**Background**

Research and teaching groups that work on prostheses and grasping need a 3D-printed robotic prosthetic hand, a right hand with a desk stand. They run the hands themselves, write their own control software, and pay for and carry out the repairs. The maker is a small 3D-printing workshop. It can print rigid plastic only, and assembles by hand. It expects to sell 150 a year.

**Goals**

- Make a fist, point with the index finger, and pinch between thumb and index finger. Fingers wrap round irregular objects without separate commands for each joint.
- Knuckles bend 90°; the thumb swings 105°.
- Carry 0.3 kg at the tip of the index finger, middle finger and thumb, and 0.15 kg at the ring and little fingertips, anywhere in their travel.
- Go from open to closed within 2.5 s, unloaded.
- Keep the grip if the power fails.
- Hold smooth glass and plastic without marking them.
- Survive sideways knocks on the fingers.
- Let a lab technician replace any digit or worn part with hand tools.

**Constraints**

- Adult size: 170 to 220 mm from wrist to longest fingertip.
- On its stand: at most 260 mm high, on a foot within 120 × 120 mm. The hand comes off the stand for bench work.
- At most 450 g with the stand.
- Supply: 12 V from a 2 A mains adapter with a 5.5 × 2.1 mm barrel plug. The hand draws at most 10 W.
- Plugs to accept while the hand is on its stand: USB Micro-B with a boot of 8.5 × 10.6 mm, and a four-pole 3.5 mm sensor plug with a boot 7 mm across at its nose.
- No drive may pass 55 °C, even if a user's software keeps it pushing.
- Indoor, dry use.

## Design

## What the fingertips ask of the knuckles

0.3 kg is 2.94 N. On the index finger it acts 37 mm beyond the middle joint and 83.5 mm beyond the knuckle:

- index knuckle, straight: 2.94 × 83.5 = 246 N·mm
- index middle joint: 2.94 × 37 = 109 N·mm
- ring knuckle: 1.47 × 73 = 107 N·mm
- thumb base: 2.94 × 49.2 = 145 N·mm, and about as much in twist, because the thumb curves 49.5 mm to the side.

Fingers 20 mm wide have little room for drives. The grip must also hold without power, which favours screw drives.

## Where the drives go, and what a joint is

| Choice | Option | At the brief's limits | Result |
|---|---|---|---|
| Drives | One at each of nine joints | Two in each narrow finger; no joint yields by itself when the finger meets an object | Out |
| | Five in the palm | 5 × 12 V × 0.18 A + 0.3 W = 11.1 W | Over 10 W |
| | Four in the palm, pulling cords | 4 × 12 V × 0.18 A + 0.3 W = 8.9 W | Chosen |
| Joints | Steel pin | A side knock goes straight into printed cheeks | Out |
| | Soft strip alone | The cord's 40 N presses on a web that must be soft enough to bend 90°, and nothing keeps it from folding | Out |
| | Soft strip with a journal in a half-open socket | The journal takes most of the pull; the strip keeps it seated and gives sideways | Chosen |

Index, middle finger and thumb have a drive each. Ring and little fingers share the fourth: their cord slides round its cap, so one finger can stop while the other closes. Each finger's two joints share a cord, which gives the wrapping grip.

## Sharing 20 mm of cord between two joints

The drive is a bought 12 V linear actuator: 40 N rated, 50 N peak, 20 mm stroke, 10 mm/s. Two joints bending 90° (1.57 rad) can share 20 / 1.57 = 12.7 mm of lever. The knuckle gets most of it.

A grooved cam at each finger joint holds the cord out while the joint is nearly straight. The knuckle's crest is 7.3 mm deep, so its lever is 7.3 + 0.25 − 0.3 = 7.25 mm. The middle joint's is 4.45 mm. Closing takes 11.1 + 7.8 = 18.9 mm of cord; the rest is for play and stretch.

| Joint | Rated pull × lever | Less spring | Needed |
|---|---|---|---|
| Index knuckle | 40 × 7.25 = 290 N·mm | 279 | 246 |
| Index middle joint | 40 × 4.45 = 178 N·mm | 170 | 109 |
| Ring knuckle | 20 × 7.25 = 145 N·mm | 134 | 107 |
| Thumb, open | 40 × 6.2 = 248 N·mm | 238 | 145 |

The index knuckle leaves 33 of 290 N·mm, or 11%, for friction. The thumb's cord turns about 190° round three dowels. At a friction of 0.1 that leaves 72% of the pull: 0.72 × 248 − 10 = 169 N·mm, still enough.

## Bearings that slip aside in a knock

A finger journal is 1.8 mm across with 0.2 mm of play a side. At the knuckle the cam's pocket splits it into two stubs of 2.1 mm, so the pressure is 40 / (1.8 × 4.2) = 5.3 MPa, low against PLA's yield strength of roughly 50 MPa. As a knuckle closes, its socket turns its back toward the pull, so a hood carries the socket's back on round the journal.

The thumb has two journals 3 mm across and about 21 mm apart. They take the twist as 146 / 21 = 7 N each.

Extension springs open the joints. Round saddles hold them 4.5 mm behind each joint at every angle. On a straight middle joint, 1.7 N × 4.5 mm = 7.7 N·mm, well above the moment of the fingertip's own weight.

## Hard bones, soft skin

At 150 a year, printing needs no tooling, and small cold-casting moulds and cut sheet supply the soft pieces that the workshop can't print.

| Pieces | Material | Process | What it asks of the shape |
|---|---|---|---|
| Segments, thumb, palm, covers, caps, stand | PLA | Filament printing | Segments lie on the pad's side, so layers run along the finger; supports stay out of the cord ways |
| Ten grip pads | Rubber (urethane, Shore A 30) | Cast cold on their prints | A recess with a clear rim, and a parting line at the seat or seam |
| Strips of middle, ring and little fingers | Rubber (polyurethane, Shore A 85) | Cast flat; two kinds, three of each | Ribs that press into grooves |
| Strips of index finger and thumb | The same | Laser-cut from 1.2 mm sheet | Holes for printed pegs |
| Grip band | Rubber | Laser-cut from 2 mm sheet | Constant thickness |
| Control board | FR4 | Etched and assembled | 57 × 45 mm, behind the drives |

Hot-cured rubber would melt the PLA, so the pads cure cold. Each cover squeezes its strip by 0.15 mm under one narrow bead at each joint and stands 0.1 mm clear elsewhere, which concentrates the screw's force there.

The main bought parts are the actuators, nine equal extension springs, conical springs, dowels, screws, brass inserts, connectors and 0.5 mm braided polyethylene cord with a smooth coating.

## Cords, leads and heat

Cord ducts curve where the cord bears, and their mouths at the joints have 1.2 mm lips. In each finger drive's cap the cord lies in a closed tunnel, so it can't drop off when slack.

Each actuator's flat lead folds over a cable tidy to the board. A film thermistor sits on each actuator. From 45 °C the controller lets that drive only open; at 49 °C a comparator cuts it off, whatever the user's software asks.

## Building it, and opening it again

1. Cast the pads on their prints, set the inserts, and fit dowels and actuators in the palm.
2. Build each finger, slip its socket on to the palm's journal and fit the ligament cover.
3. Hook the knuckle springs, clamp the cords and close the finger covers.
4. Screw on the thumb unit; then fit motor cover, thermistors, tidy and board.
5. Fit the connector block, back cover and stand.

Every digit cover comes off with one M2 screw. With both covers off, a finger's middle spring and cord clamp are free. A knuckle spring also needs the stand and back cover off; four screws hold that cover. A proximal segment needs the ligament cover off too, and a broken cord the board and motor cover. A worn pad is replaced together with the print under it; for the palm that means rebuilding the hand.

## Check against the brief

- **Volume, 150 a year:** not shown yet; there is no hard tooling, but the hours of printing, casting and assembly for about three hands a week have to be worked out.
- **Grasps and travel:** met by geometry; 18.9 mm of cord closes a finger and 19.2 mm the thumb, within the 20 mm stroke. The 1.1 and 0.8 mm left must cover play and stretch, to be measured under load.
- **Tip loads:** missed near full closure. In the last 15° the knuckle's lever shrinks, and fingertip force falls to an estimated 0.8 to 2.9 N. Elsewhere it depends on cord friction, to be tested. With a dry, rough cord, an open index or middle finger needs up to an estimated 43 N and the thumb 41 N, above the rated 40 N. The knuckles' cord lips must move to keep a longer lever up to 90°, enough for the full load with power or without; the middle joints, which have lever to spare, must give up some, so that cord is still left for play and stretch. Against friction the cord is a smooth, coated one; its loss has still to be measured, new and worn, as the index knuckle can spare only 11%.
- **Closing time:** 20 / 10 = 2.0 s at the actuator's listed speed, within the 2.5 s allowed; how much the return springs slow it is to be tested.
- **Grip without power:** missed near full closure, elsewhere to be tested. A straight index finger puts (246 + 11) / 7.25 = 35.4 N on its cord, less friction; the actuator holds about 35 N. Near full closure the lever is so short that even the rated 40 N falls short of the full tip load, so 35 N won't hold it; that too waits for the moved lips.
- **Smooth objects and side knocks:** to be tested.
- **Repair:** met with hand tools, if spare prints come with their inserts set; a new drive also needs a thermistor glued on, and a worn palm pad means a full rebuild. Spring anchors and four M2 screws form their own threads in PLA, so they shouldn't be removed often.
- **Wrist to fingertip:** met, 196 mm (170 to 220 mm asked).
- **Height and foot:** met, 230 mm (limit 260 mm) and 103 × 99 mm (limit 120 × 120 mm). A push of about 3.85 N × 47 / 230 = 0.8 N at the top tips the stand, so load trials need the hand clamped. Everyday grasping can push as hard, so two 4 mm pan-head screws fix the foot to the bench whenever the hand runs on its stand. Their 4.5 mm holes lie inside the grip band, clear of the lead, and are reached from above with the fingers open. A push of 2.94 N at the top then asks about (2.94 × 230 − 3.85 × 47) / 46 = 11 N of the two screws together.
- **Removable from the stand:** met; one wing screw and the power plug, both under the foot, so its bench screws come out first.
- **Mass:** met by estimate, 392 g (limit 450 g).
- **Supply:** met at nominal values, about 9 W of 10 W at 12 V with every drive at its current limit and sensors plugged in; the tolerances of the current limits and the adapter's voltage have still to be added.
- **Plugs:** met; the USB recess is 8.8 × 12.2 mm for a boot of 8.5 × 10.6 mm, and the jack's opening narrows to 7.4 mm for the boot's 7 mm nose.
- **Drive temperature:** cut-off at 49 °C, to be tested.
- **Indoor, dry use:** met at room temperature, as PLA softens only near 60 °C; whether the palm creeps round a drive that pulls 40 N at 49 °C is to be tested.
- **Thumb precision:** bearing play lets the thumb pad move an estimated 1 to 2 mm, the price of joints that slip together. This stays open: pinch trials must show whether the sockets' 0.2 mm of play a side has to shrink.

Not yet in the model below, and it holds up its release:

- longer lever at the closed knuckles, and a shorter one at the middle joints

design.py (build123d, millimetres) builds the pieces and their assembly, and ends with product, the parts list, where each made piece names the folder of its shop programs. Its other words: bodies: what moves as one, the first standing still; joins: how the copies of a body hold; joints: a tree, each at 0 in the pose drawn; couples: gears, screws, belts and cables; springs: their two ends; cables: drawn only; order: each copy with the way it comes from, and how far; show: about six seconds of the product at work; yearly: how many are made in a year; spec: the ratings, loads, sizes and flows of such a product; drives: what moves each axis; tools: tool points with their payload. Part 1 of 3:

FILE: design.py
"""Printed five-finger tendon hand (right) on its desk stand: nine flexure joints, four linear actuators.

+x is the way the palm faces, +y the thumb's side. A digit's pieces have their origin on the joint
that carries them, z along the digit and x toward the grip. The drive block lies in DECK, which leans
with the seam between palm and back cover.
"""
import math
from collections import namedtuple
from functools import cache

from build123d import *


FIT = 0.2  # clearance of printed pieces, a side

# ---------------------------------------------------------------- fingers
Finger = namedtuple("Finger", "y z fan toe proximal distal cover root joint")
FINGERS = {  # knuckle's y and z; fan and toe-in; lengths of the segments and the distal cover; cover's height at the knuckle and the middle joint
    "Index": Finger(35.8, 136.2, -1, 2, 46.5, 47.5, 37.5, 15.5, 10.5),
    "Middle": Finger(15.3, 136.7, 2.5, 0, 47.5, 45.5, 36, 17, 10.5),
    "Ring": Finger(-4.7, 136, 2.5, 0, 41, 42.5, 33, 15.5, 10.5),
    "Little": Finger(-24.7, 134.2, 7.5, 0, 33, 41.5, 31, 14.5, 10),
}
BACK_FULLNESS, HEAD_SUNK = 2.7, 0.8
CURL = {"Index": 61, "Middle": 0, "Ring": 0, "Little": 0}
FLEXION = 90
ROOT_HALF, JOINT_HALF, DISTAL_TAPER = 9.7, 8.7, 0.025  # half widths
LIGAMENT_X, LIGAMENT_HALF = -11, 0.6  # middle plane of the ligaments, half their thickness
SQUEEZE, BEAD_WIDTH, COVER_CLEAR = 0.15, 1.2, 0.1  # a cover squeezes its ligament under one bead at each joint and stands clear of the rest
FLEX, PIVOT = 1.7, 0.3  # free length of a ligament on each side of a joint; bent to an arc, it turns about a line so far before its middle plane
KEY_AT, RIB_WIDTH, RIB_TIP, JOINT_RIB_WIDTH = 5.2, 1.6, 2.5, 1.1
PEG_D, PEG_Y, PEG_HEIGHT = 2.4, 5, 1  # the index's and the thumb's ligaments are keyed on pegs
KEY_PRESS = 0.08  # of a rib in its groove, or a peg in its hole
ROOT_LENGTH, ROOT_WIDTH, ROOT_KEY = 12.6, 15, 6  # a knuckle ligament's end in the palm
ROOT_SCREW, ROOT_COVER, ROOT_BEAD = (4.7, -10), 5.4, 5.8  # the ligament cover's screw, its height, and half the length of its bead
TAIL, TAIL_GAP = 16.3, 0.4  # a ligament's length in a segment
WINDOW_END, BOSS_NOTCH = 3.4, 12  # where a ligament's window for the bearing ends, and where its slot widens for the boss
# A journal in a half-open socket, on the line that the ligament turns about, bears the cord's pull; the ligament only keeps it seated.
Bearing = namedtuple("Bearing", "radius pivot swing back hood length keel root")  # the socket's back, and its hood's underside; length in the ligament's plane; height and length of the keels that carry both halves
FINGER_BEARING, BEARING_HALF = Bearing(0.9, PIVOT, FLEXION, 2.75, 1.1, 2.9, 4, 7), 4.2
HOOD_ARC, HOOD_CLEAR = 56, 0.5  # of a socket's back, round the joint; a knuckle's stands so far from the palm's covers
# A closing knuckle turns its socket's back toward the cord's pull, so there the hood runs on flush from the bore and covers the journal's whole length.
KNUCKLE_BEARING = FINGER_BEARING._replace(hood=FINGER_BEARING.radius + FIT - PIVOT)
COVER_GAP, COVER_RELIEF = 0.05, 0.5  # covers meet at the back as stops, and stand off at the ligament
BEVEL, BEVEL_LAND = 45, 0.5
SADDLE_R, SADDLE_UNDER = FINGER_BEARING.back, 0.4  # rounded hump that holds a spring out behind its joint
POST_HALF, POST_TOP, POST_REACH = 2.3, 4.2, (1.7, 2)  # carries a spring's anchor; its length toward the joint and away
PROXIMAL_ANCHOR, PALM_ANCHOR, DISTAL_ANCHOR = 9.5, 16, 13  # from their joint
CHANNEL_HALF, CHANNEL_TOP, CHANNEL_PAST = 2.5, 6.9, 3.2  # spring tunnel in a cover, and its end beyond the anchor
BOSS_D = 6
DISTAL_SCREW, DISTAL_HEAD = 19.3, 7.2
CLAMP_SCREW = 26
NOSE_HALF, NOSE_HEIGHT, NOSE_LENGTH = 3, 2, 0.8  # tongue of a distal cover under the nail
CORD_D, CORD_WAY, SLOT_HEIGHT, LIP_R, LIP_OPEN = 0.5, 2, 1.3, 1.2, 3  # pre-stretched braided polyethylene line with a smooth coating; its channels, and their rounded lips
# The cord rides on a cam while its joint is near straight, and then spans from lip to lip. Up to 75 degrees a knuckle has a lever of 6.3 to 7.6
# and a middle joint one of 4.4 to 5.3; closed, they take 11.1 and 7.8 of cord, and the rest of the stroke is for play and stretch
PALM_LIP, KNUCKLE_LIP, JOINT_LIP, DISTAL_LIP = 7, 3.9, 4.6, 2.2  # depths before the ligament
KNUCKLE_CAM, JOINT_CAM = (7.3, 1.4), (4.5, 1.2)  # depth and radius of the crest
CAM_FACE, CAM_WEDGE, CAM_FLANGE = 0.5, 30, 0.8  # its face's distance from the joint; its angle; the flanges that keep the cord on it
DISTAL_GROOVE, DISTAL_CORD = 9, [(2.6, 0, 7.5), (2.5, 3.8, 16.2), (-1.1, 4, 21)]
PAD_START, PAD_EDGE = 10.5, 3.4
NAIL_CROWN, NAIL_HEIGHT, NAIL_SLOPE = 18, 2.9, 15  # the crowned facet on a fingertip's back; its height at the tip

# ---------------------------------------------------------------- thumb
THUMB_HINGE, THUMB_LEAN = (18, 44.5, 69.3), 12
THUMB_SWING, THUMB_ANGLE = 105, 89
THUMB_FLEX, THUMB_PIVOT, THUMB_KEY, THUMB_TAIL = 2.4, 0.65, 6.3, 14
THUMB_BEARING, THUMB_JOURNAL = Bearing(1.5, THUMB_PIVOT, THUMB_SWING, 3.1, 0.8, 4.6, 4, 8), 2.8  # one on each side of the ligament, against twisting; a journal's width
CLAMP_ANCHOR, THUMB_ANCHOR = 7, 17.5
MOUND_LIP, THUMB_LIP = 9, 5.8  # a lever of 6.2 to 12.5, and 19.2 of cord
THUMB_ROWS = [  # out from the hinge, up along it, heading, half width, back, front, fullness of the back
    (-1, 0, 0, 13, 12, 11.5, 2.4), (12, 0.5, 6, 13, 11.5, 11.5, 2.4), (25, 4.5, 26, 13, 11, 11.5, 2.4), (37.5, 14, 48, 12.5, 10.5, 11, 2.4),
    (44.5, 27, 69, 11.5, 9.5, 10, 2.4), (47.7, 41, 79, 11, 8.5, 10.2, 2.4), (49.2, 49.5, 81, 10.6, 7.3, 10.6, 2.6), (49.8, 53.5, 81, 9.6, 6.3, 9.9, 2.8),
    (50.3, 56.5, 81, 7.4, 5.2, 8.2, 3), (50.5, 58.1, 81, 4.8, 4.2, 6.3, 3), (50.7, 59, 81, 1.6, 2.6, 3.8, 2.6)]
THUMB_NAIL = THUMB_ROWS[6]  # where the cover ends
THUMB_SCREW, THUMB_HEAD, THUMB_CLAMP_SCREW, THUMB_PEG = (-6.5, 22.5), 9.8, (-7.5, 32), (-38, 47)
THUMB_PEG_D, THUMB_PEG_HEIGHT, THUMB_PEG_FLOAT = 4, 3, 0.5  # the screw's boss locates the cover; the peg only keeps it from turning, in a slot so much longer each way
THUMB_CORD = [(5, 0, 14), (4, 3, 21), (-1.1, 1.5, 27.5)]
MOUND_HALF, MOUND_END, MOUND_TOP, MOUND_CROWN = 13.3, -26, 11, 40  # thumb ligament cover
MOUND_STEP, MOUND_SEAT, MOUND_HEAD = -13.5, 4.8, 9.6
MOUND_SCREWS, MOUND_DOWEL, MOUND_CORD = [(-8.5, -18), (8.5, -18)], (1.9, -20.5), 7.3
CLAMP_HALF, CLAMP_END, CLAMP_BACK, CLAMP_CHAMFER, CLAMP_BOSS, CLAMP_SCREWS = 9, -12.4, -2.6, 1, 3.8, [(-5.6, -9.2), (5.6, -9.2)]
CLAMP_WINDOW = -4.5  # depth of the window from the clamp's pocket into the index cap's lane; it stays clear of the cap's dowel

# ---------------------------------------------------------------- palm and back cover
WRIST, SEAM_X, SEAM_LEAN = 34, 7, 10
HAND_ROWS = [  # z, little finger's side, thumb's side, depth behind and before the seam, fullness of the back's two corners
    (32, -27, 27.5, 24, 11.5, 3.2, 3.8), (34, -28.5, 30, 25.3, 13.5, 3.2, 3.8), (41, -32.5, 37, 28.6, 19, 2.9, 3.8), (46, -34.2, 40, 29.9, 21.5, 2.7, 3.7),
    (53, -35.4, 42.5, 30.2, 23.3, 2.6, 3.4), (62, -36.1, 44.5, 29.7, 23.5, 2.6, 3.4), (75, -36.4, 47, 28.2, 22.5, 2.6, 3.6), (90, -36.4, 48, 25.8, 21.5, 2.6, 3.7),
    (105, -36.1, 48.5, 23.2, 21, 2.7, 3.9), (120, -35.5, 48.5, 20.6, 20, 2.8, 4.4), (140, -34.4, 47.5, 17.6, 18, 3, 5)]
PALM_FULLNESS = 3.2
KNUCKLE_ARC = [(-45, 130.8), (-24.7, 134), (-4.7, 135.8), (15.3, 136.4), (35.3, 135.6), (58, 132.5)]
PALM_BEVEL = 40
SHOULDER_TOP, SHOULDER_CORNER, SHOULDER_Y, SHOULDER_ROUND = 131.9, (-8.2, 131.3), -32.8, 0.6  # of the palm, beside the little finger
WALL, PAD_THICKNESS, PAD_ROUND = 2.2, 2.45, 0.8
PAD_RIM, PAD_BOTTOM = 3.3, 9.3
SPIGOT, SHELF_START = -1.6, 115  # the palm's step inside the back cover; the ligaments' shelf
HEEL_DROP, HEEL_SCREWS = 13.4, [(-10.5, 118), (21.8, 118)]  # ligament cover
COVER_SCREWS, COVER_HEAD = [(-29.5, 76.7), (43, 76.7)], -13.6
WRIST_SCREW, WRIST_HEAD, WRIST_BOSS = (1, 12.4), -25.2, -21.4
USB_AT, USB_RECESS, USB_FLOOR = (-14, 42.2), (8.8, 12.2, 3.8), (-26.3, -25.4)  # takes a USB Micro-B plug's boot of 8.5 x 10.6, to 1.6 from the socket's mouth
JACK_AT, JACK_RECESS, JACK_FLOOR = (-12.5, 26.5), 11.6, (-27.2, -26)  # takes a 3.5 mm plug whose boot is 7 across at its nose
PORT_WALL, PORT_ROUND, PORT_LAND = 1.6, 0.7, (2.6, 0.3, 0.9)  # the land round both ports: its margin, its height, and the ramp up to it
LEAD_ROOM, LEAD_WALL = ((-24.5, -12), (53, 72)), 1.4  # the back cover is thinner over the ring finger's connector

# ---------------------------------------------------------------- drive block
ACTUATORS = {"Ring": -18, "Thumb": -3, "Middle": 12, "Index": 27}  # y of each rod; the ring finger's also works the little finger
ROD_X, REAR_EYE = 6.5, 80
EYES, STROKE = 42, 20  # PQ12 micro linear actuator
CASE_Z, CASE_HALF, CASE_BACK, CASE_NOSE, ROD_D, ROD_LIP = (-36.5, -4), 7.45, -15, 6.5, 6, 4.8
FLOOR = ROD_X + CASE_NOSE + 0.2
ROD_END = 3  # beyond its eye
CAP_RADIUS, CAP_MOUTH, CAP_FLOAT, CAP_PLAY, CAP_CHAMFER = 6.4, 3.5, 0.8, 0.25, 0.5
CAP_LANE, CAP_DOWEL_LENGTH = 6.75, 12  # half the width between the walls that keep a cap's dowel in
STRAND_X, STRAND_Y, CAP_TUNNEL = 5, 4.8, 1  # where a cord leaves its cap; the closed tunnel that it lies in
RING_SPLAY = 4  # the ring finger's strand runs out toward its knuckle, which eases its bends
DUCT, DUCT_BEND, DUCT_X, DUCT_START, THROAT = 1.6, 4, 5.7, -2, -11  # a cord's way through the palm; where it enters and turns, from the rear eye, and where from the knuckle
TURNING_DOWELS, TURNING_X, TURNING_SEAT, LUG_THICKNESS = [(-1.1, 8), (7.5, 8)], (11.5, 12.6), 4.5, 2
DOWEL_D, DOWEL_LENGTH, DOWEL_PRESS = 3, 10, 2.98  # the seats are reamed
TURNING_END = FLOOR + TURNING_SEAT - DOWEL_LENGTH
LID = (-10.2, ROD_X + CASE_BACK)  # motor cover's plate
LID_Y, LID_Z, LID_EAR = (-25.5, 34.5), (16, 76), -7
LID_SCREW, LID_HEAD = (-10.5, 8), -5.6
BOARD_X, BOARD_CENTRE, BOARD_SIZE, BOARD_THICKNESS = -15.2, (4.5, 39.5), (57, 45), 1.6
BOARD_HOLES, BOARD_HOLE_D, BOARD_CORNER = [(-21, 19.8), (30, 19.8), (-21, 51), (30, 51)], 2.2, 2
SOCKETS = dict(zip(ACTUATORS, (-17.8, -3, 12, 26.8)))  # y of the flat leads' connectors, each in line with its actuator
THERMISTOR, THERMISTOR_OFF, THERMISTOR_Z = (0.5, 3.6, 8), 3.4, 48.5  # a film on the back of each actuator, over its motor
HEAT_WINDOW, HEAT_WIRE = (13, (43, 57.3)), 0.6  # in the motor cover, one to a pair of actuators; the thermistors' leads
HEAT_SOCKET, HEAT_PITCH = (29.5, 35), 1  # JST SH, eight ways
BOARD_STOPS = [(23.5, 30), (40, 45.2)]
TERMINAL_Y = 9
JACK_ON_BOARD, JACK_PEGS, JACK_PEG_D = (21.9, JACK_AT[1] - BOARD_CENTRE[1]), (4.8, -2.2), 1.5  # PJ-320D
TIDY_Z, TIDY_PEGS, LOOP_X, LANE_HALF = (58, 62.5, 75), [(-10.5, 69), (19.5, 69)], -14.5, 3.4  # the flat leads, 6 wide, loop back at LOOP_X

# ---------------------------------------------------------------- stand
STAND_ROWS = [  # z, little finger's side, thumb's side, back, widest line, front, fullness of three corners
    (0.5, -59, 63, -65, -1, 62, 2.3, 2, 2.2), (4, -48.3, 50.3, -52.3, -1, 49.8, 2.3, 2, 2.2), (5.6, -43.3, 44.5, -46, -0.5, 43.5, 2.2, 2, 2.2), (8.5, -37.6, 38.6, -38.3, 1, 35.6, 2.1, 2.1, 2.2),
    (13, -32.5, 33, -29.5, 2.5, 27, 2.3, 2.4, 2.3), (19, -28, 29.5, -22.3, 4.5, 20.3, 2.7, 3, 2.7), (25, -26.6, 29, -19.3, 6, 17.8, 3, 3.5, 3),
    (30, -27.1, 29.4, -18.6, 7, 18.5, 3.2, 3.7, 3.2), (WRIST, -28.4, 30, -18.3, SEAM_X, 20.3, 3.2, 3.8, 3.2), (42, -32.5, 31.6, -18.2, SEAM_X, 25.5, 3.2, 3.8, 3.2)]
FOOT_RADIUS, FOOT_CENTRE, FOOT_FLAT, FOOT_Z, RIM_ROUND = 51.3, (-1, -1), -48.3, 0.8, 0.8
BAND_INSET, BAND_WIDTH, BAND_THICKNESS, BAND_PRESS = 1.2, 3, 2, 0.5
BENCH_HOLES, BENCH_HOLE_D, BENCH_RECESS, BENCH_SEAT = [(-39, 10), (37, -12)], 4.5, 9, 5  # for 4 mm pan-head screws into the bench; their heads' recess, and its floor's height
BLOCK_CENTRE, BLOCK_SIZE, BLOCK_Z = (1, 1), (28, 40), 21
BLOCK_SCREWS = {"Palm": (11.5, -15), "Back cover": (0, 17.5)}
STAND_FLOOR, WING_SCREW = 3, (1, -5)  # its wings turn clear of the lead
LEAD_D, LEAD_OUT, PIGTAIL_D = 1.7, -8, 1.3
INLET_AT, INLET_THREAD, INLET_FLANGE, INLET_LUGS = (-5, 8), (8, 0.75, 9), (10, 2), 1.8  # panel socket for a 5.5 x 2.1 barrel plug
INLET_NUT, INLET_NUT_AT = (10, 2), 5  # across flats and thickness; height over the flange
INLET_FLATS, SPANNER_WELL = 7, 16  # across the flats of its thread; room for a 10 mm socket spanner of 1/4 inch drive
PLUG_BODY, PLUG_TAIL = (9.5, 13), (6, 12, -11.5)  # diameter and length; the tail's height too
FERRITE_AT, FERRITE = (5, 19.5, 5.4), (9.5, 5, 10)

# ---------------------------------------------------------------- fasteners and springs
M2_CLEAR, M2_PILOT, M2_RECESS, M14_PILOT = 2.4, 1.6, 4.4, 1.1
INSERT_LENGTH = 4
ANCHOR_D, ANCHOR_LENGTH = 1.4, 5  # its head stands clear of the post, and the spring's hook turns freely under it
SPRING_D, SPRING_WIRE, HOOK_ARC = 3.5, 0.4, 285  # 2.4 N on a straight knuckle and 4.1 N on a closed one; 1.7 to 3.4 N on a middle joint, 2.2 to 4.3 N on the thumb
SPRING_X = SADDLE_R + SPRING_D / 2  # a spring's lever, at every angle

# ---------------------------------------------------------------- frames
def bent(angle, pivot=PIVOT):
    """The frame beyond a joint that is bent by angle."""
    return Pos(pivot, 0, 0) * Rot(0, angle, 0) * Pos(-pivot, 0, 0)


HERE = Location()
BACKWARD, FORWARD, DOWNWARD, SIDEWAYS = Rot(0, -90, 0), Rot(0, 90, 0), Rot(180, 0, 0), Rot(-90, 0, 0)  # turn +z to -x, +x, -z, +y
DECK = Pos(SEAM_X, 0, WRIST) * Rot(0, -SEAM_LEAN, 0)
THUMB_BASE = Pos(THUMB_HINGE) * Rot(THUMB_LEAN - 90, 0, 0)
THUMB = THUMB_BASE * bent(THUMB_ANGLE, THUMB_PIVOT)
KNUCKLE = {n: Pos(LIGAMENT_X, f.y, f.z) * Rot(f.fan, 0, 0) * Pos(0, -ROOT_HALF, 0) * Rot(0, 0, -f.toe) * Pos(0, ROOT_HALF, 0) for n, f in FINGERS.items()}
PROXIMAL = {n: KNUCKLE[n] * bent(CURL[n]) for n in FINGERS}
MIDDLE_JOINT = {n: PROXIMAL[n] * Pos(0, 0, f.proximal) for n, f in FINGERS.items()}
DISTAL = {n: MIDDLE_JOINT[n] * bent(CURL[n]) for n in FINGERS}
RIBBED = [n for n in FINGERS if n != "Index"]  # the fingers whose ligaments are cast with ribs
CAPPED = [n for n in ACTUATORS if n != "Thumb"]
EXTENSION = {**{n: STROKE * CURL[n] / FLEXION for n in CAPPED}, "Thumb": STROKE * (1 - THUMB_ANGLE / THUMB_SWING)}
CASE = {n: DECK * Pos(ROD_X, y, REAR_EYE) for n, y in ACTUATORS.items()}
ROD = {n: CASE[n] * Pos(0, 0, -EYES - EXTENSION[n]) for n in ACTUATORS}
BOARD = DECK * Location(Plane((BOARD_X, *BOARD_CENTRE), x_dir=(0, -1, 0), z_dir=(-1, 0, 0)))
SHELF_X = LIGAMENT_X + LIGAMENT_HALF
COVER_X, BEAD_X = -LIGAMENT_HALF - COVER_CLEAR, SQUEEZE - LIGAMENT_HALF  # underside of a cover, and of its bead
INLET = Pos(*INLET_AT, BLOCK_Z + INLET_FLANGE[1])
WINDOW_HALF, CAM_HALF = BEARING_HALF + FIT, CORD_WAY / 2 + CAM_FLANGE
THUMB_BED = CLAMP_HALF + FIT  # half the width of the thumb ligament's bed, between the bearings
ADD, CUT, KEEP = Mode.ADD, Mode.SUBTRACT, Mode.INTERSECT


def tan(degrees):
    return math.tan(math.radians(degrees))


def spot(at, *point):
    return (at * Pos(*point)).position


def way(at, *direction):
    return (spot(at, *direction) - at.position).normalized()


def seam(z):
    return SEAM_X - (z - WRIST) * tan(SEAM_LEAN)


# ================================================================ skins
def section(y0, y1, back, mid, front, n_little, n_thumb, n_front):
    """A rounded outline, widest at x = mid. n: 2 is an ellipse's corner, 4 a full one."""
    points = []
    for k in range(36):
        c, s = math.cos(math.radians(10 * k)), math.sin(math.radians(10 * k))
        n = n_front if c > 0 else n_thumb if s > 0 else n_little
        r = (abs(c) ** n + abs(s) ** n) ** (-1 / n)
        points.append((mid + r * c * (front - mid if c > 0 else mid - back), (y0 + y1) / 2 + r * s * (y1 - y0) / 2))
    return Wire([Edge.make_spline(points, periodic=True, parameters=list(range(37)))])


def eased(rows, count):
    """Rows at even steps, on curves through the given ones that never overshoot them."""
    steps = [math.dist(a, b) for a, b in zip(rows, rows[1:])]
    rates = [[(v - u) / h for u, v in zip(a, b)] for a, b, h in zip(rows, rows[1:], steps)]
    slopes = [rates[0], *([2 * p * q / (p + q) if p * q > 0 else 0 for p, q in zip(a, b)] for a, b in zip(rates, rates[1:])), rates[-1]]
    for i in range(count):
        s, k = i * sum(steps) / (count - 1), 0
        while k < len(steps) - 1 and s > steps[k]:
            s, k = s - steps[k], k + 1
        t, h = s / steps[k], steps[k]
        yield [(1 + 2 * t) * (1 - t) ** 2 * a + t * (1 - t) ** 2 * h * p + t * t * (3 - 2 * t) * b + t * t * (t - 1) * h * q
               for a, b, p, q in zip(rows[k], rows[k + 1], slopes[k], slopes[k + 1])]


@cache
def hand_skin(inset=0):
    return Solid.make_loft([Pos(0, 0, z) * section(y0 + inset, y1 - inset, seam(z) - back + inset, seam(z), seam(z) + front - inset, n1, n2, PALM_FULLNESS)
                            for z, y0, y1, back, front, n1, n2 in eased(HAND_ROWS, 20)])


def digit_skin(rows, count):
    return Solid.make_loft([Pos(0, -rise, z) * Rot(heading, 0, 0) * section(-half, half, -back, 0, front, n, n, 2.1)
                            for z, rise, heading, half, back, front, n in eased(rows, count)])


def half_width(name, z):
    return ROOT_HALF + (JOINT_HALF - ROOT_HALF) * z / FINGERS[name].proximal


@cache
def proximal_skin(name):
    f = FINGERS[name]
    fronts = [(-1, 8.5), (PAD_START, 9.6), (f.proximal / 2, 13.4), (f.proximal - PAD_START, 9.8), (f.proximal + 1, 10)]
    return digit_skin([(z, 0, 0, half_width(name, z), f.root + (f.joint - f.root) * z / f.proximal, front, BACK_FULLNESS) for z, front in fronts], 16)


@cache
def distal_skin(name):
    joint, tip = FINGERS[name].joint, FINGERS[name].distal
    rows = [(-1, JOINT_HALF, joint + 0.1, 11, BACK_FULLNESS), (13, 8.4, (joint + 7.3) / 2, 11, BACK_FULLNESS), (tip / 2 + 1, 8.2, 7.6, 9.7, BACK_FULLNESS), (tip - 11, 7.9, 6, 10.4, 2.9),
            (tip - 7, 7.6, 5, 10.4, 3.4), (tip - 4, 6.7, 4.2, 9.7, 3.9), (tip - 2, 5.3, 3.7, 8.5, 4), (tip - 0.7, 3.5, 3.2, 6.9, 3.6), (tip, 1.4, 2.5, 4.6, 2.8)]
    return digit_skin([(z, 0, 0, *rest) for z, *rest in rows], 28)


@cache
def thumb_skin():
    return digit_skin(THUMB_ROWS, 34)


# ================================================================ features; each acts on the part being built
def block(x, y, z, mode, at=HERE):
    with Locations(at * Pos(min(x), min(y), min(z))):
        Box(abs(x[1] - x[0]), abs(y[1] - y[0]), abs(z[1] - z[0]), align=Align.MIN, mode=mode)


def cylinder(d, z, mode, *places):
    with Locations(*[at * Pos(0, 0, sum(z) / 2) for at in places]):
        Cylinder(d / 2, abs(z[1] - z[0]), mode=mode)


def outline(plane, points):
    """A polygon's face. A third number rounds that corner."""
    with BuildSketch(plane) as sketch:
        Polygon(*[p[:2] for p in points], align=None)
        for u, v, *radius in points:
            if radius:
                fillet(sketch.vertices().sort_by_distance((u, v, 0))[0], radius[0])
    return sketch.sketch


def side_profile(points, y, mode, at=HERE):
    """An outline in x and z, extruded across y."""
    extrude(outline(Plane(at * Plane.XZ.offset(-min(y)).location), points), abs(y[1] - y[0]), dir=way(at, 0, 1, 0), mode=mode)


def plan_profile(points, x, mode, at=HERE):
    """An outline in y and z, extruded along x."""
    extrude(outline(Plane(at * Plane.YZ.offset(min(x)).location), points), abs(x[1] - x[0]), dir=way(at, 1, 0, 0), mode=mode)


def end_profile(points, z, mode, at=HERE):
    """An outline in x and y, extruded along z."""
    extrude(outline(Plane(at * Pos(0, 0, min(z))), points), abs(z[1] - z[0]), dir=way(at, 0, 0, 1), mode=mode)


def rounded(u, v, radius):
    return [(u[0], v[0], radius), (u[1], v[0], radius), (u[1], v[1], radius), (u[0], v[1], radius)]


def turned(points, mode, *places):
    """An outline in radius and z, revolved."""
    for at in places or [HERE]:
        revolve(outline(Plane(at * Plane.XZ.location), points), Axis(at.position, way(at, 0, 0, 1)), mode=mode)


def countersink(depth, *places):
    """Recess, seat and clearance hole of an M2 screw whose head's top lies at each place."""
    seat = (M2_RECESS - M2_CLEAR) / 2
    turned([(0, 12), (M2_RECESS / 2, 12), (M2_RECESS / 2, 0), (M2_CLEAR / 2, -seat), (M2_CLEAR / 2, -depth), (0, -depth)], CUT, *places)


def insert_hole(*places, thread=2, depth=INSERT_LENGTH + 1.2):
    r = (thread + 1) / 2
    turned([(0, 0), (r + 0.2, 0), (r, -0.3), (r, -depth), (0, -depth)], CUT, *places)


def cord_way(points, at=HERE):
    """A channel through the points, opened out at each corner."""
    points = [spot(at, *p) for p in points]
    for a, b in zip(points, points[1:]):
        cylinder(CORD_WAY, (0, (b - a).length), CUT, Location(Plane(a, z_dir=b - a)))
    if points[1:-1]:
        with Locations(*points[1:-1]):
            Sphere(CORD_WAY / 2 + 0.15, mode=CUT)


def rib(z, y, mode, at=HERE, width=RIB_WIDTH):
    """A ligament's rib, or the groove that it is pressed into."""
    width -= KEY_PRESS * (mode == CUT)
    r = width / 2 - 0.05
    side_profile([(0, z - width / 2), (RIB_TIP, z - width / 2, r), (RIB_TIP, z + width / 2, r), (0, z + width / 2)], y, mode, at)


def pegs(z, at=HERE):
    return [at * Pos(LIGAMENT_HALF, y, z) * BACKWARD for y in (-PEG_Y, PEG_Y)]


def key_seat(z, ribbed, at=HERE, half=12):
    """What keys a ligament to its seat: grooves for its ribs, or two pegs."""
    if ribbed:
        for side in (-1, 1):
            rib(z, (side * WINDOW_HALF, side * half), CUT, at)
    else:
        turned([(0, -0.5), (PEG_D / 2, -0.5), (PEG_D / 2, PEG_HEIGHT - 0.3), (PEG_D / 2 - 0.3, PEG_HEIGHT), (0, PEG_HEIGHT)], ADD, *pegs(z, at))


def bead(z):
    """The bead under a cover, in side view from the digit's tip toward its root."""
    return [(x, z + side * BEAD_WIDTH / 2) for x, side in ((COVER_X, 1), (BEAD_X, 1), (BEAD_X, -1), (COVER_X, -1))]


def anchor(z):
    """Where an anchor screw's head lies, after (z > 0) or before a joint."""
    return Pos(-ANCHOR_LENGTH, 0, z) * BACKWARD


def anchor_hole(z, at=HERE):
    top, r = POST_TOP - ANCHOR_LENGTH, M14_PILOT / 2
    turned([(0, top), (r + 0.25, top), (r, top - 0.25), (r, -ANCHOR_LENGTH - 0.6), (0, -ANCHOR_LENGTH - 0.6)], CUT, at * anchor(z))


def anchor_post(z, foot, at=HERE):
    near, far = z - math.copysign(POST_REACH[0], z), z + math.copysign(POST_REACH[1], z)
    side_profile([(foot, near), (-POST_TOP, near, 0.6), (-POST_TOP, far, 0.6), (foot, far)], (-POST_HALF, POST_HALF), ADD, at)
    anchor_hole(z, at)


def saddle(length, at=HERE):
    """It reaches from the anchor before a joint out over the ligament's free length, and is round about the joint."""
    side_profile([(SADDLE_UNDER, -length), (-SADDLE_R, -length), (-SADDLE_R, SADDLE_R, SADDLE_R), (SADDLE_UNDER, SADDLE_R, SADDLE_UNDER - 0.05)], (-POST_HALF, POST_HALF), ADD, at)


def across_joint(radius, y, mode, pivot, at=HERE):
    cylinder(2 * radius, y, mode, at * Pos(pivot, 0, 0) * SIDEWAYS)


def journal(b, y, at=HERE):
    """A bearing's round half, on a keel from the piece beyond the joint."""
    slope, clear = tan(b.swing / 2), FIT / math.cos(math.radians(b.swing / 2))
    with BuildSketch(Plane(at * Plane.XZ.offset(-min(y)).location)) as sketch:
        Polygon((-LIGAMENT_HALF, 0), (b.pivot, clear), (b.keel, clear + (b.keel - b.pivot) * slope), (b.keel, b.root), (LIGAMENT_HALF, b.root),
                (LIGAMENT_HALF, b.length), (-LIGAMENT_HALF, b.length - 2 * LIGAMENT_HALF), align=None)
        with Locations((b.pivot, 0)):
            Circle(b.radius)
    extrude(sketch.sketch, abs(y[1] - y[0]), dir=way(at, 0, 1, 0))


def cheek(b, y, at=HERE):
    """The block that a socket is bored in, on a keel from the piece before the joint."""
    side_profile([(-b.back, 0), (b.pivot, 0), (b.keel, (b.pivot - b.keel) * tan(b.swing / 2)), (b.keel, -b.root), (LIGAMENT_HALF, -b.root),
                  (LIGAMENT_HALF, -b.length), (-b.back, -b.length)], y, ADD, at)


def hood(b, y, at=HERE):
    """A socket's back, carried on round the joint and over the journal."""
    corner = b.back * tan(HOOD_ARC / 2)
    side_profile([(-b.hood, -1), (-b.back, -1), (-b.back, corner, b.back), (-b.hood, corner + (b.back - b.hood) / tan(HOOD_ARC), 0.25)], y, ADD, at)


def hood_notch(at):
    """Room in the palm's covers for a knuckle's hood."""
    half = BEARING_HALF + HOOD_CLEAR
    block((-KNUCKLE_BEARING.back - HOOD_CLEAR, 0), (-half, half), (-WINDOW_END, 3), CUT, at)


def cord_cam(crest, radius):
    """A grooved nose beyond a joint, which holds the cord out from the hinge."""
    for depth, y in ((crest, (-CAM_HALF, CAM_HALF)), (crest + CAM_FLANGE, (-CAM_HALF, -CORD_WAY / 2)), (crest + CAM_FLANGE, (CORD_WAY / 2, CAM_HALF))):
        apex = depth - radius + radius / tan(CAM_WEDGE / 2)
        side_profile([(LIGAMENT_HALF, CAM_FACE), (apex, CAM_FACE, radius), (LIGAMENT_HALF, CAM_FACE + (apex - LIGAMENT_HALF) * tan(CAM_WEDGE))], y, ADD)


def cam_pocket(crest, floor, at):
    """Room before a joint for the cam to swing into."""
    reach = crest + CAM_FLANGE + 2 * FIT
    block((floor, reach), (-CAM_HALF - 0.3, CAM_HALF + 0.3), (-reach, 2), CUT, at)


def spring_tunnel(anchor_z, at=HERE):
    end_profile([(1, -CHANNEL_HALF), (-CHANNEL_TOP, -CHANNEL_HALF, 1.2), (-CHANNEL_TOP, CHANNEL_HALF, 1.2), (1, CHANNEL_HALF)], (-1, anchor_z + CHANNEL_PAST), CUT, at)


def bevel_z(depth, flex=FLEX, angle=BEVEL):
    """How far from its joint a bevel is at that depth."""
    return flex + (depth - LIGAMENT_HALF) * tan(angle)


def bevelled_end(z, side, flex=FLEX, angle=BEVEL):
    """A segment's end in side view, from the ligament's seat to the front; a land blunts its edge."""
    land = LIGAMENT_HALF + BEVEL_LAND
    return [(x, z + side * bevel_z(depth, flex, angle)) for x, depth in ((LIGAMENT_HALF, land), (land, land), (15, 15))]


def lip(depth, z, side, flex=FLEX, angle=BEVEL):
    """A cord slot's mouth in side view: the rounded lip that a bent joint draws the cord over, and on out of the bevel."""
    corner = z + side * bevel_z(depth, flex, angle)
    return [(depth, corner, LIP_R), (depth + 5, corner + side * 5 * tan(angle - LIP_OPEN)), (depth + 5, z + side * flex)]


def cord_slot(points):
    side_profile(points, (-CORD_WAY / 2, CORD_WAY / 2), CUT)


def cover_end(z, side, height):
    return [(COVER_X, z + side * COVER_RELIEF), (-height, z + side * COVER_GAP), (-25, z + side * COVER_GAP)]


# ================================================================ fingers
def proximal_screw(name):
    f = FINGERS[name]
    return Pos(HEAD_SUNK - round((f.root + f.joint) / 2, 1), 0, f.proximal / 2 - 1) * BACKWARD  # its boss ends on a whole layer


def proximal_insert(name):
    return proximal_screw(name) * Pos(0, 0, INSERT_LENGTH - 10)


DISTAL_SCREW_AT = Pos(-DISTAL_HEAD, 0, DISTAL_SCREW) * BACKWARD
DISTAL_INSERTS = [Pos(-LIGAMENT_HALF, 0, z) * BACKWARD for z in (DISTAL_SCREW, CLAMP_SCREW)]


def knuckle_tail(name):
    """A knuckle ligament's length in its proximal segment."""
    return TAIL if name in RIBBED else FINGERS[name].proximal - TAIL - TAIL_GAP


@cache
def proximal_form(name):
    """A proximal segment and its pad as one body."""
    length = FINGERS[name].proximal
    near, far = knuckle_tail(name) + 0.1, length - TAIL - 0.1
    land = [(LIGAMENT_HALF, far), (-LIGAMENT_HALF, far), (-LIGAMENT_HALF, near), (LIGAMENT_HALF, near)] if far - near > 1 else []  # between its two ligaments
    with BuildPart() as part:
        add(proximal_skin(name))
        side_profile(bevelled_end(0, 1) + bevelled_end(length, -1)[::-1] + land, (-12, 12), KEEP)
    return part.part


@cache
def proximal_pad_room(name):
    middle = FINGERS[name].proximal / 2
    reach = middle - PAD_START
    with BuildPart() as part:
        with BuildSketch(Plane.XZ):
            with BuildLine():
                edge = Spline((8, middle - reach), (PAD_EDGE, middle), (8, middle + reach), tangents=[(-1, 0.4), (1, 0.4)])
                Polyline(edge @ 1, (16, middle + reach - 5), (16, middle - reach + 5), edge @ 0)
            make_face()
        extrude(amount=12, both=True)
        end_profile([(0, -4.2), (7.5, -4.2, 3), (7.5, 4.2, 3), (0, 4.2)], (0, 2 * middle), CUT)  # spine over the cord's channel
    return part.part


def pad(form, room):
    with BuildPart() as part:
        add(form)
        add(room, mode=KEEP)
    return part.part


def proximal(name):
    length, seat = FINGERS[name].proximal, proximal_insert(name)
    ends = DOWNWARD, Pos(0, 0, length)
    with BuildPart() as part:
        add(proximal_form(name))
        add(proximal_pad_room(name), mode=CUT)
        for at, bearing, half in zip(ends, (KNUCKLE_BEARING, FINGER_BEARING), (BEARING_HALF, POST_HALF)):
            key_seat(-KEY_AT, name in RIBBED, at)
            cheek(bearing, (-BEARING_HALF, BEARING_HALF), at)
            hood(bearing, (-half, half), at)  # it is the spring's saddle too
            block((-SADDLE_R, 1), (-POST_HALF, POST_HALF), (-PROXIMAL_ANCHOR, -FLEX), ADD, at)
            anchor_post(-PROXIMAL_ANCHOR, 1, at)
        cylinder(BOSS_D, (seat.position.X - 1, 0), ADD, seat)
        insert_hole(seat)
        cord_slot([(KNUCKLE_LIP - SLOT_HEIGHT - 0.2, FLEX), *lip(KNUCKLE_LIP, 0, 1)[::-1], *lip(JOINT_LIP, length, -1), (JOINT_LIP - SLOT_HEIGHT - 0.2, length - FLEX)])
        cord_cam(*KNUCKLE_CAM)
        cam_pocket(JOINT_CAM[0], LIGAMENT_HALF, ends[1])
        for at in ends:
            across_joint(FINGER_BEARING.radius + FIT, (-WINDOW_HALF, WINDOW_HALF), CUT, PIVOT, at)
    return part.part


def cheek_notch(length, at=HERE):
    block((-SADDLE_R - FIT, 1), (-WINDOW_HALF, WINDOW_HALF), (-1, length), CUT, at)


def proximal_cover(name):
    f, seat = FINGERS[name], proximal_insert(name)
    with BuildPart() as part:
        add(proximal_skin(name))
        side_profile(cover_end(0, 1, f.root - 3) + cover_end(f.proximal, -1, f.joint - 3)[::-1] + bead(f.proximal - KEY_AT) + bead(KEY_AT), (-12, 12), KEEP)
        for at in (HERE, Pos(0, 0, f.proximal) * DOWNWARD):
            spring_tunnel(PROXIMAL_ANCHOR, at)
            cheek_notch(FINGER_BEARING.length + FIT, at)
        cylinder(BOSS_D + 2 * FIT, (-10, 0), CUT, seat)
        countersink(10, proximal_screw(name))
    return part.part


def nail_waste(name):
    f = FINGERS[name]
    with BuildPart() as part:
        block((-12, -1), (-12, 12), (f.cover - 1, f.distal + 1), ADD)
        cylinder(2 * NAIL_CROWN, (-20, 10), CUT, Pos(-NAIL_HEIGHT, 0, f.distal) * Rot(0, NAIL_SLOPE, 0) * Pos(NAIL_CROWN, 0, 0))
    return part.part


@cache
def distal_form(name):
    """A distal segment and its pad as one body."""
    end = FINGERS[name].cover
    with BuildPart() as part:
        add(distal_skin(name))
        side_profile([*bevelled_end(0, 1), (15, 60), (-15, 60), (-15, end), (-LIGAMENT_HALF, end),
                      (-LIGAMENT_HALF, TAIL + 0.1), (LIGAMENT_HALF, TAIL + 0.1)], (-12, 12), KEEP)
        add(nail_waste(name), mode=CUT)
    return part.part


@cache
def distal_pad_room(name):
    tip = FINGERS[name].distal
    with BuildPart() as part:
        side_profile([(16, PAD_START + 6), (6.5, PAD_START - 0.5, 1.5), (PAD_EDGE, PAD_START + 2.5, 3), (PAD_EDGE + 0.3, tip + 1), (16, tip + 1)], (-12, 12), ADD)
        end_profile([(0, -5), (6.6, -5, 2.5), (6.6, 5, 2.5), (0, 5)], (0, CLAMP_SCREW + 4), CUT)  # spine over channel and inserts
    return part.part


def distal(name):
    end = FINGERS[name].cover
    with BuildPart() as part:
        add(distal_form(name))
        add(distal_pad_room(name), mode=CUT)
        key_seat(KEY_AT, name in RIBBED)
        anchor_post(DISTAL_ANCHOR, 1)
        block((-LIGAMENT_HALF - NOSE_HEIGHT - 0.1, -LIGAMENT_HALF), (-NOSE_HALF - FIT, NOSE_HALF + FIT), (end - 1, end + NOSE_LENGTH + FIT), CUT)
        insert_hole(*DISTAL_INSERTS)
        journal(FINGER_BEARING, (-BEARING_HALF, BEARING_HALF))
        cord_slot([(0, WINDOW_END + FIT), (DISTAL_LIP, FLEX), *lip(DISTAL_LIP, 0, 1)[::-1], (DISTAL_LIP, DISTAL_GROOVE), (0, DISTAL_GROOVE)])
        cord_cam(*JOINT_CAM)
        cord_way(DISTAL_CORD)
    return part.part


def distal_cover(name):
    f = FINGERS[name]
    with BuildPart() as part:
        add(distal_skin(name))
        side_profile(cover_end(0, 1, f.joint - 3) + [(-25, f.cover - 0.15), (-LIGAMENT_HALF, f.cover - 0.15), (-LIGAMENT_HALF, TAIL + 0.5), (COVER_X, TAIL)] + bead(KEY_AT), (-12, 12), KEEP)
        block((-LIGAMENT_HALF - NOSE_HEIGHT, -LIGAMENT_HALF), (-NOSE_HALF, NOSE_HALF), (f.cover - 1, f.cover + NOSE_LENGTH), ADD)
        spring_tunnel(DISTAL_ANCHOR)
        cheek_notch(NOSE_LENGTH + 3 * FIT)  # room to slide its tongue under the nail
        plan_profile([(2.6, 17.5), (5.4, 17.5), (5.4, CLAMP_SCREW + 3.4, 2), (-3, CLAMP_SCREW + 3.4, 2), (-3, CLAMP_SCREW - 3, 1), (2.6, CLAMP_SCREW - 3, 1)], (-3.2, 0), CUT)  # room for the cord and its clamp
        countersink(10, DISTAL_SCREW_AT)
    return part.part


# ================================================================ ligaments
def leaf(z, halves, key, ribbed, at=HERE):
    """One clamped end of a ligament, with two ribs or the holes for two pegs."""
    plan_profile([(-halves[0], z[0]), (halves[0], z[0]), (halves[1], z[1]), (-halves[1], z[1])], (-LIGAMENT_HALF, LIGAMENT_HALF), ADD, at)
    half = halves[0] + (halves[1] - halves[0]) * (abs(key) + 1 - abs(z[0])) / abs(z[1] - z[0])
    if ribbed:
        for side in (-1, 1):
            rib(key, (side * (WINDOW_HALF + FIT), side * half), ADD, at)
    else:
        cylinder(PEG_D - KEY_PRESS, (-1, 2), CUT, *pegs(key, at))


def window(z, at=HERE, half=CHANNEL_HALF):
    plan_profile(rounded((-half, half), sorted(z), 1), (-1, 1), CUT, at)


def web(angle, half, ribbed, flex=FLEX, pivot=PIVOT, gap=WINDOW_HALF):
    """The free length that bends: a band on each side of the window."""
    for y in ((-half, -gap), (gap, half)):
        if angle:
            band = outline(Plane.XY.offset(-flex), [(-LIGAMENT_HALF, y[0]), (LIGAMENT_HALF, y[0]), (LIGAMENT_HALF, y[1]), (-LIGAMENT_HALF, y[1])])
            revolve(band, Axis((pivot + flex / tan(angle / 2), 0, -flex), (0, 1, 0)), angle)
        else:
            block((-LIGAMENT_HALF, LIGAMENT_HALF), y, (-flex, flex), ADD)
        if ribbed:
            rib(0, y, ADD, HERE, JOINT_RIB_WIDTH)


def knuckle_ligament(angle, tail, ribbed):
    beyond, half = bent(angle), ROOT_HALF - FLEX * DISTAL_TAPER
    with BuildPart() as part:
        web(angle, half, ribbed)
        leaf((-FLEX, -ROOT_LENGTH), (ROOT_WIDTH / 2, ROOT_WIDTH / 2), -ROOT_KEY, ribbed)
        leaf((FLEX, tail), (half, ROOT_HALF - tail * DISTAL_TAPER), KEY_AT, ribbed, beyond)
        window((0, -WINDOW_END), HERE, WINDOW_HALF)
        window((0, WINDOW_END), beyond, WINDOW_HALF)
        window((0, tail), beyond)
        window((BOSS_NOTCH, tail + 2), beyond, BOSS_D / 2 + FIT)
        cylinder(M2_CLEAR, (-1, 1), CUT, Pos(0, *ROOT_SCREW) * BACKWARD)
    return part.part


def middle_ligament(angle, ribbed):
    beyond = bent(angle)
    with BuildPart() as part:
        web(angle, JOINT_HALF, ribbed)
        leaf((-FLEX, -TAIL), (JOINT_HALF, JOINT_HALF + TAIL * DISTAL_TAPER), -KEY_AT, ribbed)
        leaf((FLEX, TAIL), (JOINT_HALF, JOINT_HALF - TAIL * DISTAL_TAPER), KEY_AT, ribbed, beyond)
        window((0, -WINDOW_END), HERE, WINDOW_HALF)
        window((0, -TAIL))
        window((-BOSS_NOTCH, -TAIL - 2), HERE, BOSS_D / 2 + FIT)
        window((0, WINDOW_END), beyond, WINDOW_HALF)
        window((DISTAL_ANCHOR - POST_REACH[0] - 0.7, TAIL + 2), beyond)
    return part.part

def thumb_ligament(angle):
    beyond = bent(angle, THUMB_PIVOT)
    with BuildPart() as part:
        web(angle, CLAMP_HALF, False, THUMB_FLEX, THUMB_PIVOT, CHANNEL_HALF)
        block((-LIGAMENT_HALF, LIGAMENT_HALF), (-CLAMP_HALF, CLAMP_HALF), (CLAMP_END, -THUMB_FLEX), ADD)
        leaf((THUMB_FLEX, THUMB_TAIL), (CLAMP_HALF, CLAMP_HALF), THUMB_KEY, False, beyond)
        window((0, CLAMP_END - 2))
        window((0, WINDOW_END), beyond)
        cylinder(CLAMP_BOSS - KEY_PRESS, (-1, 1), CUT, *[Pos(0, *p) * BACKWARD for p in CLAMP_SCREWS])
    return part.part


def make_knuckle_ligament(): return knuckle_ligament(0, TAIL, True)
def make_joint_ligament(): return middle_ligament(0, True)
def make_index_knuckle_ligament(): return knuckle_ligament(CURL["Index"], knuckle_tail("Index"), False)
def make_index_joint_ligament(): return middle_ligament(CURL["Index"], False)
def make_thumb_ligament(): return thumb_ligament(THUMB_ANGLE)


# ================================================================ thumb
NAIL = Pos(0, -THUMB_NAIL[1], THUMB_NAIL[0]) * Rot(THUMB_NAIL[2], 0, 0)
THUMB_SCREW_AT = Pos(-THUMB_HEAD, *THUMB_SCREW) * BACKWARD
THUMB_INSERTS = [THUMB_SCREW_AT * Pos(0, 0, INSERT_LENGTH - 10), Pos(-LIGAMENT_HALF, *THUMB_CLAMP_SCREW) * BACKWARD]
THUMB_PEG_AT = Pos(-LIGAMENT_HALF, *THUMB_PEG) * BACKWARD


def thumb_bevel(depth):
    return bevel_z(depth, THUMB_FLEX, THUMB_SWING / 2)


@cache
def thumb_form():
    """The thumb and its pad as one body."""
    with BuildPart() as part:
        add(thumb_skin())
        side_profile([*bevelled_end(0, 1, THUMB_FLEX, THUMB_SWING / 2)[1:], (15, 80), (-15, 80), (-15, thumb_bevel(LIGAMENT_HALF + BEVEL_LAND))], (-70, 20), KEEP)
        block((-20, -LIGAMENT_HALF), (-70, 30), (-90, 0), CUT, NAIL)
        block((-1, LIGAMENT_HALF), (-THUMB_BED, THUMB_BED), (0, THUMB_TAIL + 0.1), CUT)  # the ligament's bed
    return part.part


@cache
def thumb_pad_room():
    with BuildPart() as part:
        side_profile([(16, -33), (7.2, -31, 3), (3.6, 0, 4), (-2.5, 5.5, 3), (-2.5, 12), (16, 12)], (-20, 20), ADD, NAIL * Rot(0, 0, 14))
        plan_profile(rounded((-5, 3), (-16, 2), 3.5), (0, 7), CUT, NAIL)  # spine that keys the pad
    return part.part


def make_thumb():
    with BuildPart() as part:
        add(thumb_form())
        add(thumb_pad_room(), mode=CUT)
        key_seat(THUMB_KEY, False)
        for side in (-1, 1):
            journal(THUMB_BEARING, (side * THUMB_BED, side * (THUMB_BED + THUMB_JOURNAL)))
        anchor_post(THUMB_ANCHOR, 1)
        cylinder(BOSS_D, (THUMB_INSERTS[0].position.X, 0), ADD, THUMB_INSERTS[0])
        r = THUMB_PEG_D / 2
        turned([(0, -1), (r, -1), (r, THUMB_PEG_HEIGHT - 0.5), (r - 0.5, THUMB_PEG_HEIGHT), (0, THUMB_PEG_HEIGHT)], ADD, THUMB_PEG_AT)
        insert_hole(*THUMB_INSERTS)
        end = THUMB_CORD[0][2] + 1
        cord_slot([(THUMB_LIP - SLOT_HEIGHT, THUMB_FLEX), *lip(THUMB_LIP, 0, 1, THUMB_FLEX, THUMB_SWING / 2)[::-1], (THUMB_LIP - 0.2, end), (THUMB_LIP - SLOT_HEIGHT - 0.2, end)])
        cord_way(THUMB_CORD)
    return part.part


def make_thumb_pad():
    return pad(thumb_form(), thumb_pad_room())


def make_thumb_cover():
    y, z = THUMB_CLAMP_SCREW
    with BuildPart() as part:
        add(thumb_skin())
        side_profile(cover_end(0, 1, 9) + [(-25, 80), (-LIGAMENT_HALF, 80), (-LIGAMENT_HALF, THUMB_TAIL + 0.5), (COVER_X, THUMB_TAIL)] + bead(THUMB_KEY), (-70, 20), KEEP)
        block((-20, 20), (-20, 20), (-0.15, 20), CUT, NAIL)
        spring_tunnel(THUMB_ANCHOR)
        for side in (-1, 1):  # clear of the sockets' hoods, and the bead kept to the ligament
            across_joint(THUMB_BEARING.back + THUMB_PIVOT + FIT, (side * CLAMP_HALF, side * 15), CUT, THUMB_PIVOT)
            block((COVER_X, 0), (side * CLAMP_HALF, side * 15), (0, THUMB_KEY + BEAD_WIDTH), CUT)
        cylinder(BOSS_D + 2 * FIT, (-10, 0), CUT, THUMB_INSERTS[0])
        with BuildSketch(Plane(THUMB_PEG_AT.position, x_dir=Vector(0, *THUMB_PEG) - Vector(0, *THUMB_SCREW), z_dir=(-1, 0, 0))):  # the peg's slot points at the boss
            SlotCenterToCenter(2 * THUMB_PEG_FLOAT, THUMB_PEG_D + 2 * FIT)
        extrude(amount=THUMB_PEG_HEIGHT + 0.3, both=True, mode=CUT)
        plan_profile([(3.6, 24.6, 1), (3.6, 29, 1), (y, z + 4.5, 2), (y - 4.5, z + 1, 2), (y - 1.5, z - 4.5, 2), (0, 24.6, 1)], (-3.2, 0), CUT)  # room for the cord and its clamp
        countersink(10, THUMB_SCREW_AT)
    return part.part


MOUND_SCREWS_AT = [Pos(MOUND_HEAD, *p) * FORWARD for p in MOUND_SCREWS]
MOUND_INSERTS = [Pos(MOUND_SEAT, *p) * FORWARD for p in MOUND_SCREWS]
MOUND_DOWEL_AT = Pos(MOUND_TOP - 1.5 - DOWEL_LENGTH, *MOUND_DOWEL) * FORWARD
CLAMP_SCREWS_AT = [Pos(CLAMP_BACK + 0.2, *p) * BACKWARD for p in CLAMP_SCREWS]


def mound_plan(margin, end):
    half = MOUND_HALF + margin
    return [(-half, end), (-half, MOUND_END - margin, 6 + margin), (half, MOUND_END - margin, 6 + margin), (half, end)]


def make_thumb_ligament_cover():
    with BuildPart() as part:
        side_profile([*bevelled_end(0, -1, THUMB_FLEX, THUMB_SWING / 2)[:2], (MOUND_TOP + 1, -thumb_bevel(MOUND_TOP + 1)), (MOUND_TOP + 1, MOUND_END + 6, 4), (MOUND_TOP - 2.5, MOUND_END - 1),
                      (MOUND_SEAT, MOUND_END - 1), (MOUND_SEAT, MOUND_STEP), (LIGAMENT_HALF, MOUND_STEP)], (-15, 15), ADD)
        plan_profile(mound_plan(0, 0), (-1, 15), KEEP)
        cylinder(2 * MOUND_CROWN, (-30, 0), KEEP, Pos(MOUND_TOP - MOUND_CROWN, 0, 0))
        for side in (-1, 1):  # the thumb's sockets; each keeps an outer wall, which locates its journal's end
            cheek(THUMB_BEARING, (side * THUMB_BED, side * MOUND_HALF))
            hood(THUMB_BEARING, (side * THUMB_BED, side * MOUND_HALF))
            across_joint(THUMB_BEARING.radius + FIT, (side * CLAMP_HALF, side * (THUMB_BED + THUMB_JOURNAL + FIT)), CUT, THUMB_PIVOT)
        bosses = [Pos(0, *p) * BACKWARD for p in CLAMP_SCREWS]
        cylinder(CLAMP_BOSS, (-1, -COVER_X), ADD, *bosses)
        cylinder(M2_PILOT, (-4.2, 1), CUT, *bosses)
        countersink(6, *MOUND_SCREWS_AT)
        y, z = MOUND_DOWEL  # the cord comes in from below and turns round the dowel
        plan_profile([(y - 2.9, z + 2.8, 0.8), (y + 2.6, z + 2.8, 1.5), (y + 2.6, z - 2.3, 1.5), (y - 2.9, z - 2.3, 2)], (0, MOUND_CORD + 1.2), CUT)
        plan_profile([(y - 2.6, z - 1.5), (y, z - 1), (y + 5.6, z - 8), (y + 2.6, z - 8)], (0, MOUND_CORD + 0.4), CUT)
        cylinder(DOWEL_D + FIT, (4, DOWEL_LENGTH + FIT), CUT, MOUND_DOWEL_AT)
        cord_slot([(MOUND_CORD - 0.4, z + 2), (MOUND_LIP - 0.5, z + 2), *lip(MOUND_LIP, 0, -1, THUMB_FLEX, THUMB_SWING / 2), (MOUND_LIP - SLOT_HEIGHT, -THUMB_FLEX), (MOUND_LIP - SLOT_HEIGHT, MOUND_STEP, 5)])
    return part.part


def make_thumb_ligament_clamp():
    with BuildPart() as part:
        side_profile([(COVER_X, CLAMP_END), (CLAMP_BACK + CLAMP_CHAMFER, CLAMP_END), (CLAMP_BACK, CLAMP_END + CLAMP_CHAMFER), (CLAMP_BACK, -THUMB_FLEX), (COVER_X, -THUMB_FLEX),
                      *bead(-THUMB_KEY)], (-CLAMP_HALF, CLAMP_HALF), ADD)
        plan_profile(rounded((-CLAMP_HALF, CLAMP_HALF), (CLAMP_END, -THUMB_FLEX), 1), (CLAMP_BACK, 0), KEEP)
        saddle(CLAMP_ANCHOR)
        anchor_post(-CLAMP_ANCHOR, SADDLE_UNDER)
        countersink(5, *CLAMP_SCREWS_AT)
    return part.part


# ================================================================ palm and back cover
ROOT_SCREWS_AT = {n: KNUCKLE[n] * Pos(-ROOT_COVER, *ROOT_SCREW) * BACKWARD for n in FINGERS}
HEEL_SCREWS_AT = [Pos(LIGAMENT_X - ROOT_COVER, *p) * BACKWARD for p in HEEL_SCREWS]
COVER_SCREWS_AT = [DECK * Pos(COVER_HEAD, *p) * BACKWARD for p in COVER_SCREWS]
WRIST_SCREW_AT = DECK * Pos(WRIST_HEAD, *WRIST_SCREW) * BACKWARD
BLOCK_INSERTS = {piece: Pos(*p, WRIST) * DOWNWARD for piece, p in BLOCK_SCREWS.items()}
BLOCK_SCREWS_AT = [at * Pos(0, 0, 16 - INSERT_LENGTH) for at in BLOCK_INSERTS.values()]
PALM_DOWELS = [*[DECK * Pos(FLOOR + TURNING_SEAT, *p) * BACKWARD for p in TURNING_DOWELS], THUMB_BASE * MOUND_DOWEL_AT]  # each from the floor of its hole
PALM_INSERTS = [*[KNUCKLE[n] * Pos(LIGAMENT_HALF, *ROOT_SCREW) * BACKWARD for n in FINGERS],
                *[DECK * Pos(SPIGOT, *p) * BACKWARD for p in (*COVER_SCREWS, LID_SCREW)],
                BLOCK_INSERTS["Palm"], *[THUMB_BASE * at for at in MOUND_INSERTS]]
STRANDS = {"Index": [("Index", -1), ("Index", 1)], "Middle": [("Middle", -1), ("Middle", 1)], "Ring": [("Ring", 1)], "Little": [("Ring", -1)]}
CORD_TURN = (DOWEL_D + CORD_D) / 2 + 0.15  # radius of a cord round a dowel
THUMB_POSTS = [*[DECK * Pos(x, *p) for x, p in zip(TURNING_X, TURNING_DOWELS)], THUMB_BASE * Pos(MOUND_CORD, *MOUND_DOWEL)]
THUMB_TURNS = (324, 224)  # where the thumb's cord leaves the second post and meets the third
THUMB_RUN = [spot(post * Rot(a, 0, 0), 0, CORD_TURN, 0) for post, a in zip(THUMB_POSTS[1:], THUMB_TURNS)]


def palm_exit(depth):
    """Where the palm's bevel is at that depth under a knuckle."""
    return -bevel_z(depth, FLEX + 0.1, PALM_BEVEL)


def strand_way(finger, drive, side):
    """A cord's way through the palm, in its knuckle's frame: in at the actuators' rear wall, across to the throat, and out of the bevel."""
    y = side * (STRAND_Y + RING_SPLAY * (finger == "Ring"))
    start, turn = (spot(KNUCKLE[finger].inverse() * CASE[drive], DUCT_X, y, z) for z in (CASE_Z[1] - 2, DUCT_START))
    out = Vector(PALM_LIP - DUCT / 2, 0, palm_exit(PALM_LIP))
    return [start, turn, Vector(out.X + (turn.X - out.X) * (THROAT - out.Z) / (turn.Z - out.Z), 0, THROAT), out]


def duct(finger, drive, side):
    """It curves wherever the cord bears on it, and ends in a rounded lip."""
    (start, turn, throat, out), half = strand_way(finger, drive, side), DUCT / 2
    beyond = out + (out - throat).normalized() * 6
    with BuildPart() as part:
        with BuildSketch(Plane.YZ):
            with BuildLine():
                FilletPolyline([(p.Y, p.Z) for p in (start, turn, throat, beyond)], radius=DUCT_BEND)
            trace(line_width=DUCT)
        extrude(amount=25)
        side_profile([(start.X + half, start.Z), (turn.X + half, turn.Z), (PALM_LIP, out.Z, LIP_R), (PALM_LIP + 6, out.Z - 6 * tan(PALM_BEVEL - 12)), (PALM_LIP + 6, beyond.Z),
                      (beyond.X - half, beyond.Z), (turn.X - half, turn.Z, 2 * DUCT_BEND), (start.X - half, start.Z)], (-20, 20), KEEP)
    return KNUCKLE[finger] * part.part


def above_knuckles(drop, x, length, mode, lean=0):
    """All that lies above the knuckles' arc, lowered by drop: extruded from x toward the palm, and leaning down."""
    with BuildSketch(Plane.YZ.offset(x)) as sketch:
        with BuildLine():
            arc = Spline(*[(y, z - drop) for y, z in KNUCKLE_ARC])
            Polyline(arc @ 1, (KNUCKLE_ARC[-1][0], 200), (KNUCKLE_ARC[0][0], 200), arc @ 0)
        make_face()
    extrude(sketch.sketch, length, dir=Vector(1, 0, -tan(lean)).normalized(), mode=mode)
